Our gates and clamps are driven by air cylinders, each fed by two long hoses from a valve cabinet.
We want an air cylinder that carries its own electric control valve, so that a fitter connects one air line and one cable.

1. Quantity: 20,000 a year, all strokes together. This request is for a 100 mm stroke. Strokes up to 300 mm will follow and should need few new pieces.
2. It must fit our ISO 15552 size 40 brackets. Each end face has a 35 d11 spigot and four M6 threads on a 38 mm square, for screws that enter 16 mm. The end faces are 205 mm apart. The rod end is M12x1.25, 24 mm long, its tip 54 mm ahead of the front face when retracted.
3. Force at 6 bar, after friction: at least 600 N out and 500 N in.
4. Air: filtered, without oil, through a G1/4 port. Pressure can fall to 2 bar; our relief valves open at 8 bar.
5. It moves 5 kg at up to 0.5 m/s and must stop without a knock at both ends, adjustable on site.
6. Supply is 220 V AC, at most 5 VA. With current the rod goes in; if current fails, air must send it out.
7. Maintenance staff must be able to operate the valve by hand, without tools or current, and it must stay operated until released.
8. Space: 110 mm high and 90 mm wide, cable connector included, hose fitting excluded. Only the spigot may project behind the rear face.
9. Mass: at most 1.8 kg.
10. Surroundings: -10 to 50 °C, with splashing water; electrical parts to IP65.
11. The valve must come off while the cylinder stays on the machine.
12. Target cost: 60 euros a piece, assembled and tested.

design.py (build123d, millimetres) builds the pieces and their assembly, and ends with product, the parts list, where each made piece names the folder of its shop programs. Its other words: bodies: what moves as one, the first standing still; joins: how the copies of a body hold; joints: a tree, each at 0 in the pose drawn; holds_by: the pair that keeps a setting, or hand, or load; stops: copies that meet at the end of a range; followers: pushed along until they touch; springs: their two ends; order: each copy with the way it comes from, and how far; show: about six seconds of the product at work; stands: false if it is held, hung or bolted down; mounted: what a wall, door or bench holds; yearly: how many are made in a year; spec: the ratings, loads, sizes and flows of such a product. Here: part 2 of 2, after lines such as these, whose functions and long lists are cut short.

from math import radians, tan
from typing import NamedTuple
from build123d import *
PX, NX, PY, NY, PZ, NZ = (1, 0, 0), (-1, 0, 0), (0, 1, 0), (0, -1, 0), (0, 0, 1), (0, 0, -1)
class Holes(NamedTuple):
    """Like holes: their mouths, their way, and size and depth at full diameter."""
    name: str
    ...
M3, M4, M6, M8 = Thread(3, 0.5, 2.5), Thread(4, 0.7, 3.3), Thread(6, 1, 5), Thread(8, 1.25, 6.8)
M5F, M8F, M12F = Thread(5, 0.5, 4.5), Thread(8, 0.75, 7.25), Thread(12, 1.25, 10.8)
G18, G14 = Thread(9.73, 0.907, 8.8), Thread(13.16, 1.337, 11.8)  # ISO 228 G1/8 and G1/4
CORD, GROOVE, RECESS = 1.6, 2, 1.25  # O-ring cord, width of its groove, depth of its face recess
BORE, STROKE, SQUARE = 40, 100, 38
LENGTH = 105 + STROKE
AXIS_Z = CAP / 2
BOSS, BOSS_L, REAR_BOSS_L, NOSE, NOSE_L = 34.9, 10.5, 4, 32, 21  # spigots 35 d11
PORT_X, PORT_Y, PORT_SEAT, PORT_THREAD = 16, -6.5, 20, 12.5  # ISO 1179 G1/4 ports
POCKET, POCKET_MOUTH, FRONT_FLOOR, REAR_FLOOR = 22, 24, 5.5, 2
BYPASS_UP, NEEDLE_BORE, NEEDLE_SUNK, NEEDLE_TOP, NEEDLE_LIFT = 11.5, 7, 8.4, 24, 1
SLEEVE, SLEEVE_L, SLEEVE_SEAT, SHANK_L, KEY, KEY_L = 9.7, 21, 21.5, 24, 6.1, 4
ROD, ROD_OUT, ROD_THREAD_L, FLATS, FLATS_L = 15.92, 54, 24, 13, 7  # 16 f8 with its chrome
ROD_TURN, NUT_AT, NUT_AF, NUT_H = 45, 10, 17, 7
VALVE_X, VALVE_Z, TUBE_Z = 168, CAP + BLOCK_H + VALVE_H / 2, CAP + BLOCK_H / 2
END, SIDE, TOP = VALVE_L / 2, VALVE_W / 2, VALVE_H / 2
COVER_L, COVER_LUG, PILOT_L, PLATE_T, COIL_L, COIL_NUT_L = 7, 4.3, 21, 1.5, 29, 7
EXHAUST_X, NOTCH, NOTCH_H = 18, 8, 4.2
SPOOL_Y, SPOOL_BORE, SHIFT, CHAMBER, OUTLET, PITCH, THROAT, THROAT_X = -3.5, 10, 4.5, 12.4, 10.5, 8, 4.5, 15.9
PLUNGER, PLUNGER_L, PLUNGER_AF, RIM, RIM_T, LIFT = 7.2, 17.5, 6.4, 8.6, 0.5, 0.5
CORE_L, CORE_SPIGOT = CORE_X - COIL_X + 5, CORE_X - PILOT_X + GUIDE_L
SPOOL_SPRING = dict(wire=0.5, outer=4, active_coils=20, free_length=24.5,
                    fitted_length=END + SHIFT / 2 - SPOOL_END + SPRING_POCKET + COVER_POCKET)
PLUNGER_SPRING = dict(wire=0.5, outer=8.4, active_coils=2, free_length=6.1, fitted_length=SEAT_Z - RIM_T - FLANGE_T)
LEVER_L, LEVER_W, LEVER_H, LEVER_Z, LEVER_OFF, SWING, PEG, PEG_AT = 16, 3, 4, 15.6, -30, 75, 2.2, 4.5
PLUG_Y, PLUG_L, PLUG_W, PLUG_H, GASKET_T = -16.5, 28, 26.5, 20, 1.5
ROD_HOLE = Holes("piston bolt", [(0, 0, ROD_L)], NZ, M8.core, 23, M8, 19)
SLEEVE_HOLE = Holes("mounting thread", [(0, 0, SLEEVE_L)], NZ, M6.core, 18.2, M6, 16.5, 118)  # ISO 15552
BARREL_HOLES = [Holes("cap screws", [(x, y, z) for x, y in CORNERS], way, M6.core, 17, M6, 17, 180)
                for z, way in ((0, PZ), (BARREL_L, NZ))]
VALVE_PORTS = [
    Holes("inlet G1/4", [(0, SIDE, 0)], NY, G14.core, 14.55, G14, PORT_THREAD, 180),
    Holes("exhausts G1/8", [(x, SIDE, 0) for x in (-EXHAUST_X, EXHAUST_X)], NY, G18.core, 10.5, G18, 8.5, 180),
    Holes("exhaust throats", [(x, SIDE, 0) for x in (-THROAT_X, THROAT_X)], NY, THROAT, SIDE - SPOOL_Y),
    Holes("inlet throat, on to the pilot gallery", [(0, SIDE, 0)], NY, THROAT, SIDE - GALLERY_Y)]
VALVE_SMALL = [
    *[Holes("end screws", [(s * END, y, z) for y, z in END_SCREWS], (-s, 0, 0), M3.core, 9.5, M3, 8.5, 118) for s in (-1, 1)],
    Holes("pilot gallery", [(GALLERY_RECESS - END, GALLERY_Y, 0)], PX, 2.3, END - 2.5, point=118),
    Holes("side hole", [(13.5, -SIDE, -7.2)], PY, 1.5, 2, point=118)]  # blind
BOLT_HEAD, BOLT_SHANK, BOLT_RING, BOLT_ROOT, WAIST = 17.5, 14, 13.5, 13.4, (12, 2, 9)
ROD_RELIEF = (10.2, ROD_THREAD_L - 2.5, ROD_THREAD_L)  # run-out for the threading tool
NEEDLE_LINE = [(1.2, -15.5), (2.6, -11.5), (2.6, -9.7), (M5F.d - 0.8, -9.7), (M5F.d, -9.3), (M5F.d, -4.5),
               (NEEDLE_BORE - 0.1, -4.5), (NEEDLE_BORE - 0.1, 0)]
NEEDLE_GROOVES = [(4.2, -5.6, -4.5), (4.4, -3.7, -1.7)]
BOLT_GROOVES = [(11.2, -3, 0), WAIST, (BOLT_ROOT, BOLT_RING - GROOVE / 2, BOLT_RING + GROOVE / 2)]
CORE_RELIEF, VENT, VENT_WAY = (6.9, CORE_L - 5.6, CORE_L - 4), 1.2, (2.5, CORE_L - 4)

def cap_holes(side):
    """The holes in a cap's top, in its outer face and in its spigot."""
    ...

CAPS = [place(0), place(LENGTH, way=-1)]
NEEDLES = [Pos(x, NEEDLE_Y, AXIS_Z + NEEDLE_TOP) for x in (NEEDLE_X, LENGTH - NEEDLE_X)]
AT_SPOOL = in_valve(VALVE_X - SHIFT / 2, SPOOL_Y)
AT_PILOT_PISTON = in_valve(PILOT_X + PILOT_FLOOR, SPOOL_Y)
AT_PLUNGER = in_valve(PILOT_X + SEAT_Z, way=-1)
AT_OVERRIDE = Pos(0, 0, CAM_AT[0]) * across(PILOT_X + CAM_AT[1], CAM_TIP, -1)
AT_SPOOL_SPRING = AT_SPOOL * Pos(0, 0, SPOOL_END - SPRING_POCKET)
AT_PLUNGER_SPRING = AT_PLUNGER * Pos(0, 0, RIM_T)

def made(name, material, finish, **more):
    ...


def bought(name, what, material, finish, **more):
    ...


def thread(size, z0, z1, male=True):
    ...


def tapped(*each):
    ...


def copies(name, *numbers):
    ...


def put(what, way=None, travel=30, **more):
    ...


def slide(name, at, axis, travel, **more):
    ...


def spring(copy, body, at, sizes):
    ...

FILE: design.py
BANJO, FITTING = "push-in banjo fitting G1/4 for tube 8", "push-in straight fitting for tube 8, taper thread R1/4 with sealant"
PLUG = "valve connector, industrial form B, 250 V, with gasket and cable gland"
BANJO_PARTS = ["Banjo bolt-1", "Banjo body-1", "Banjo collar-1", "Banjo sleeve-1", "Banjo seal-1", "Banjo washer-1"]
NEEDLE_TURN = 360 * NEEDLE_LIFT / M5F.pitch
INLET = [VALVE_X, PORT_Y + SIDE - 3, VALVE_Z]
EXHAUSTS = [[VALVE_X + x, PORT_Y + SIDE - 3, VALVE_Z] for x in (-EXHAUST_X, EXHAUST_X)]
ROOMS = [[x, PORT_Y, AXIS_Z + POCKET / 2 + 1] for x in (PORT_X, LENGTH - PORT_X)]

product = {
    "name": "Pneumatic cylinder with mounted solenoid valve",
    "yearly": 20000,
    "pieces": {
        **made("Barrel", "aluminium 6063-T6", "aluminium", threads=tapped(*BARREL_HOLES)),
        **made("Front cap", "aluminium 6061-T6", "#aeaba8 paint", threads=tapped(*cap_holes(1)[0])),
        **made("Rear cap", "aluminium 6061-T6", "#aeaba8 paint", threads=tapped(*cap_holes(-1)[0])),
        # Their black is a passivation on zinc
        **made("Sleeve screw", "bolt steel 23MnB4", "blackened steel", threads=[thread(M6, -2, -SHANK_L), *tapped(SLEEVE_HOLE)]),
        **made("Cushion needle", "brass C360", "brass", threads=[thread(M5F, NEEDLE_GROOVES[0][1], NEEDLE_LINE[3][1])]),
        **made("Rod", "steel C45", "chrome", threads=[thread(M12F, 0, ROD_RELIEF[1]), *tapped(ROD_HOLE)]),
        **made("Piston", "aluminium 6061-T6", "aluminium"),
        **made("Cushion spear", "aluminium 6061-T6", "aluminium"),
        **made("Bumper", "TPU", "#d9c98a plastic"),
        **made("Wear ring", "acetal (POM)", "white plastic", flexible=True),
        **made("Adapter block", "aluminium 6061-T6", "#b9b6b8 paint"),
        **made("Hollow bolt", "brass C360", "nickel", threads=[thread(G14, BOLT_GROOVES[0][1], -BOLT_SHANK)]),
        **made("Tube", "TPU", "#0a58e0 plastic"),
        **made("Valve body", "aluminium 6061-T6", "#dedbdf paint", threads=tapped(*VALVE_PORTS, *VALVE_SMALL)),
        **made("Spool", "aluminium 6061-T6", "aluminium"),
        **made("End cover", "PA6-GF30", "#24242e plastic"),
        **made("Pilot housing", "PBT-GF30", "#24242e plastic"),
        **made("Pilot piston", "acetal (POM)", "white plastic"),
        **made("Override", "acetal (POM)", "#c0281e plastic"),
        **made("Fixing plate", "structural steel S355", "zinc steel"),
        **made("Guide tube", "stainless steel 304", "stainless steel"),
        **made("Core", "stainless steel 430", "stainless steel", threads=[thread(M8F, CORE_RELIEF[2], CORE_L)]),
        **made("Shading ring", "copper", "copper"),
        **made("Plunger", "stainless steel 430", "stainless steel"),
        **made("Seat pad", "rubber NBR", "black rubber"),
        **made("Coil nut", "PA6-GF30", "#24242e plastic", threads=[thread(M8F, 0, COIL_NUT_L - 1.4, False)]),
        **made("Spool spring", "stainless steel 304", "stainless steel"),
        **made("Plunger spring", "stainless steel 304", "stainless steel"),
        **bought("Rod nut", "rod nut M12x1.25, 17 across flats", "steel", "zinc steel", threads=[thread(M12F, 0, NUT_H, False)]),
        **bought("Rod bush", "sintered bronze bush 16x20x15", "sintered bronze", "bronze"),
        **bought("Rod seal", "pneumatic rod lip seal with wiper 16x26", "rubber PU", "#2c8aa6 plastic"),
        **bought("Piston seal", "double-acting piston seal 40x31", "rubber NBR", "black rubber"),
        **bought("Cushion seal", "cushion lip seal 20x26x5", "rubber PU", "#2c8aa6 plastic"),
        **bought("Pilot seal", "U-cup lip seal 13x17x2.4", "rubber NBR", "black rubber"),
        **bought("Spool O-ring", "oval-section spool seal 5.6x9.9x1.5, 80 Shore A", "rubber NBR", "black rubber"),
        **bought("Gallery plug", "BALL 2", "stainless steel", "stainless steel"),
        **bought("Needle retainer", "push-in retaining ring for bore 7", "spring steel", "blackened steel", flexible=True),
        **bought("Banjo bolt", BANJO, "brass", "nickel", threads=[thread(G14, -RECESS, -9)]),
        **bought("Banjo body", BANJO, "PBT", "#cfcde0 plastic"),
        **bought("Banjo collar", BANJO, "brass", "nickel"),
        **bought("Banjo sleeve", BANJO, "acetal (POM)", "#cfcde0 plastic", flexible=True),
        **bought("Banjo seal", BANJO, "rubber NBR", "black rubber"),
        **bought("Banjo washer", BANJO, "PA6", "white plastic"),
        **bought("Straight fitting", FITTING, "brass", "nickel", threads=[thread(G14, 0, -8)]),
        **bought("Fitting sleeve", FITTING, "acetal (POM)", "#cfcde0 plastic", flexible=True),
        **bought("Fitting seal", FITTING, "rubber NBR", "black rubber"),
        **bought("Silencer", "flat silencer, taper thread R1/8, porous sintered bronze", "brass", "brass", threads=[thread(G18, 0, -6)]),
        **bought("Pilot screw", "countersunk screw DIN 965 M3x30", "steel", "zinc steel", threads=[thread(M3, -2, -30)]),
        **bought("Coil", "solenoid coil 22 mm, bore 9, 220 V AC 3.5 VA, class B", "PBT", "#24242e plastic", grams=55,
                 threads=tapped(Holes("connector screw", [(PLUG_Y, 0, 0)], PX, M3.core, 7, M3, 7))),
        **bought("Connector", PLUG, "PA6", "#34303a plastic", grams=20),
        **bought("Connector gasket", PLUG, "rubber NBR", "black rubber"),
        **bought("Valve screw", "ISO4762 M4x25", "steel", "zinc steel"),
        **{name: {"bought": size} for name, size in {
            "Cap O-ring": "ORING 37.1x1.6", "Needle O-ring": "ORING 4.1x1.6", "Piston O-ring": "ORING 11.5x1.5",
            "Bolt O-ring": "ORING 13.1x1.6", "Port O-ring": "ORING 17x1.5", "Face O-ring": "ORING 5.1x1.6",
            "Gallery O-ring": "ORING 2x1", "Override O-ring": "ORING 2.5x1",
            "Guide O-ring": "ORING 9.5x1", "Piston washer": "ISO7089 M8", "Piston bolt": "ISO4762 M8x20",
            "Cover screw": "ISO7045 M3x10", "Connector screw": "ISO7045 M3x30", "Cover O-ring": "ORING 12.1x1.6",
            "Override pin": "ISO2338 1.5x10", "Block dowel": "ISO2338 5x12"}.items()},
    },
    "bodies": {
        "frame": ["Barrel-1"],
        # The rod nut runs free on its thread until the user locks it against the load
        "rod": ["Rod-1", "Rod nut-1", "Piston-1", "Piston seal-1", "Wear ring-1", "Piston O-ring-1", "Piston washer-1", "Piston bolt-1",
                *copies("Cushion spear", 1, 2), *copies("Bumper", 1, 2)],
        "spool": ["Spool-1", *copies("Spool O-ring", *range(1, 7))],
        "pilot": ["Pilot piston-1", "Pilot seal-1"],
        "plunger": ["Plunger-1", "Seat pad-1"],
        "override": ["Override-1", "Override O-ring-1"],
        **{f"needle {n}": [f"Cushion needle-{n}", f"Needle O-ring-{n}"] for n in (1, 2)},
    },
    "joins": [
        ["Rod bush-1", "Front cap-1", "press"], ["Rod seal-1", "Front cap-1", "snap"],
        ["Needle retainer-1", "Front cap-1", "press"], ["Needle retainer-2", "Rear cap-1", "press"],
        ["Piston bolt-1", "Rod-1", "glue"],  # thread locker
        ["Bumper-1", "Piston-1", "press"], ["Bumper-2", "Piston-1", "press"],
        ["Banjo collar-1", "Banjo body-1", "press"], ["Banjo sleeve-1", "Tube-1", "clamp"], ["Fitting sleeve-1", "Tube-1", "clamp"],
        # The pilot seal is stretched onto its piston
        ["Pilot seal-1", "Pilot piston-1", "press"], ["Core-1", "Guide tube-1", "weld"],
        ["Gallery plug-1", "Pilot housing-1", "press"], ["Shading ring-1", "Core-1", "press"], ["Seat pad-1", "Plunger-1", "overmould"],
    ],
    "joints": [
        slide("rod", CAPS[0], NX, STROKE, type="turn-slide", range={"slide": [0, STROKE]}, holds_by="load"),
        slide("pilot", AT_PILOT_PISTON, PX, SHIFT, holds_by="load"),
        slide("spool", AT_SPOOL, PX, SHIFT),
        slide("plunger", AT_PLUNGER, NX, LIFT),
        {"name": "override", "type": "hinge", "on": "frame", "moves": "override", "at": AT_OVERRIDE.position, "axis": NY,
         "range": [0, SWING], "holds_by": ["Override O-ring-1", "Pilot housing-1"]},
        # The rear needle lies under the valve and takes the key's short arm, through the block's flute
        *[{"name": f"needle {n}", "type": "screw", "on": "frame", "moves": f"needle {n}", "at": at.position, "axis": PZ,
           "pitch": M5F.pitch, "range": [-NEEDLE_TURN, NEEDLE_TURN], "holds_by": [f"Needle O-ring-{n}", host]}
          for n, at, host in zip((1, 2), NEEDLES, ("Front cap-1", "Rear cap-1"))],
    ],
    # Supply air on the spring end, more than the spring, keeps the spool on the pilot piston
    "followers": [{"joint": "spool", "between": ["Spool-1", "Pilot piston-1"], "toward": -1},
                  {"joint": "plunger", "between": ["Plunger-1", "Override-1"], "toward": -1}],
    "stops": [{"joint": joint, "at": at, "between": pair} for joint, at, *pair in [
        ("rod.slide", 0, "Bumper-2", "Rear cap-1"), ("rod.slide", STROKE, "Bumper-1", "Front cap-1"),
        ("pilot", 0, "Pilot piston-1", "Pilot housing-1"), ("spool", SHIFT, "Spool-1", "End cover-1"),
        ("plunger", 0, "Seat pad-1", "Pilot housing-1"), ("plunger", LIFT, "Plunger-1", "Core-1"),
        ("override", 0, "Override-1", "Pilot housing-1"), ("override", SWING, "Override-1", "Pilot housing-1"),
        ("needle 1", -NEEDLE_TURN, "Cushion needle-1", "Front cap-1"), ("needle 1", NEEDLE_TURN, "Cushion needle-1", "Needle retainer-1"),
        ("needle 2", -NEEDLE_TURN, "Cushion needle-2", "Rear cap-1"), ("needle 2", NEEDLE_TURN, "Cushion needle-2", "Needle retainer-2")]],
    "springs": [spring("Spool spring-1", "spool", AT_SPOOL_SPRING, SPOOL_SPRING),
                spring("Plunger spring-1", "plunger", AT_PLUNGER_SPRING, PLUNGER_SPRING)],
    "order": [
        *[{"group": f"needle {n}", "steps": [put(f"Cushion needle-{n}"), put(f"Needle O-ring-{n}", PZ)]} for n in (1, 2)],
        {"group": "front cap", "steps": [
            put("Front cap-1"), put("Rod bush-1", PX, 50), put("Rod seal-1", NX), put("Cushion seal-1", PX), put("Cap O-ring-1", PX),
            put("@needle 1", PZ), put("Needle retainer-1", PZ)]},
        {"group": "rear cap", "steps": [
            put("Rear cap-1"), put("Cushion seal-2", NX), put("Cap O-ring-2", NX), put("@needle 2", PZ), put("Needle retainer-2", PZ)]},
        {"group": "piston", "steps": [
            put("Piston-1"), put("Piston seal-1", NX), put("Wear ring-1", PX), put("Piston O-ring-1", NX),
            put("Bumper-1", NX), put("Bumper-2", PX)]},
        {"group": "rod", "steps": [
            put("Rod-1"), put("Cushion spear-1", PX, 70), put("@piston", PX, 40), put("Cushion spear-2", PX),
            put("Piston washer-1", PX, 40), put("Piston bolt-1", PX, 60)]},
        put("Barrel-1"), put("@rod", PX, 240), put("@front cap", NX, 100), put("@rear cap", PX, 50),
        put(copies("Sleeve screw", 1, 2, 3, 4), NX, 50), put(copies("Sleeve screw", 5, 6, 7, 8), PX, 50),
        {"group": "air line", "steps": [
            put("Adapter block-1"), put(["Straight fitting-1", "Fitting sleeve-1", "Fitting seal-1"], NX), put("Tube-1", NX),
            put(BANJO_PARTS, NX)]},
        {"group": "hollow bolt", "steps": [put("Hollow bolt-1"), put("Bolt O-ring-1", PZ)]},
        put("Port O-ring-1", PZ), put("Block dowel-1", PZ), put("@air line", PZ), put("@hollow bolt", PZ, 40),
        {"group": "spool", "steps": [put("Spool-1"), *[put(f"Spool O-ring-{n}", NX) for n in (3, 2, 1)],
                                     *[put(f"Spool O-ring-{n}", PX) for n in (4, 5, 6)]]},
        {"group": "override", "steps": [put("Override-1"), put("Override O-ring-1", PY)]},
        {"group": "pilot piston", "steps": [put("Pilot piston-1"), put("Pilot seal-1", NX)]},
        {"group": "pilot housing", "steps": [
            put("Pilot housing-1"), put("Gallery plug-1", NY), put("@override", NY), put("Override pin-1", NX),
            put("@pilot piston", PX), put("Gallery O-ring-1", PX), put("Guide O-ring-1", NX)]},
        {"group": "plunger", "steps": [put("Plunger-1"), put("Seat pad-1", in_place="poured"), put("Plunger spring-1", NX)]},
        {"group": "guide", "steps": [put("Core-1"), put("Shading ring-1", PX), put("Guide tube-1", PX)]},
        {"group": "cover", "steps": [put("End cover-1"), put("Cover O-ring-1", NX)]},
        {"group": "valve", "steps": [
            put("Valve body-1"), put("@spool", PX, 60), put("@pilot housing", NX), put("@plunger", NX), put("@guide", NX),
            put("Fixing plate-1", NX, 45), put(copies("Pilot screw", 1, 2), NX, 40), put("Spool spring-1", PX),
            put("@cover", PX), put(copies("Cover screw", 1, 2), PX), put("Coil-1", NX, 45), put("Coil nut-1", NX),
            put(copies("Face O-ring", 1, 2), NZ)]},
        put("@valve", PZ), put(copies("Valve screw", 1, 2), PZ), put(copies("Silencer", 1, 2), PY),
        put(["Connector-1", "Connector gasket-1"], NY), put("Connector screw-1", NY, 40), put("Rod nut-1", NX),
    ],
    "show": [{"move": {"rod.slide": STROKE}, "seconds": 1.6},
             {"move": {"override": SWING}, "seconds": 0.4}, {"move": {"pilot": SHIFT}, "seconds": 0.2},
             {"move": {"rod.slide": 0}, "seconds": 1.6},
             {"move": {"override": 0}, "seconds": 0.4}, {"move": {"pilot": 0}, "seconds": 0.2},
             {"move": {"rod.slide": STROKE}, "seconds": 1.6}],
    "stands": False,
    "mounted": ["Front cap-1", "Rear cap-1"],
    "spec": {
        "size": [ROD_OUT + LENGTH + REAR_BOSS_L, None, 97], "volts": 220, "watts": 3.5, "ip": 65,  # the watts are volt-amperes
        "mates": [["Front cap-1", "ISO cylinder front 40"], ["Rear cap-1", "ISO cylinder 40"],
                  ["Rod-1", "rod thread M12x1.25"], ["Valve body-1", "G1/4 port", [VALVE_X, PORT_Y + SIDE, VALVE_Z], PY]],
        "work": [{"drive": "rod.slide", "by": "fluid", "out": "rod.slide", "travel": STROKE, "newtons": 680, "rated": 754},
                 {"drive": "pilot", "by": "fluid", "out": "spool", "travel": SHIFT, "rated": 34},
                 {"drive": "plunger", "by": "motor", "out": "plunger", "travel": LIFT, "rated": 3.5},  # the coil's estimated pull
                 {"drive": "override", "by": "finger", "out": "plunger", "travel": LIFT}],
        "loads": [{"in": "Barrel-1", "bar": 8}, {"in": "Valve body-1", "bar": 8}, {"joint": "rod.slide", "newtons": 1005}],
        "flows": [{"of": "air", "bar": 8, "in": a, "out": b, "open": {"pilot": at}, "shut": {"pilot": SHIFT - at}, "bore": 4.2}
                  for a, b, at in ((INLET, ROOMS[1], 0), (INLET, ROOMS[0], SHIFT), (ROOMS[0], EXHAUSTS[0], 0), (ROOMS[1], EXHAUSTS[1], SHIFT))],
    },
}
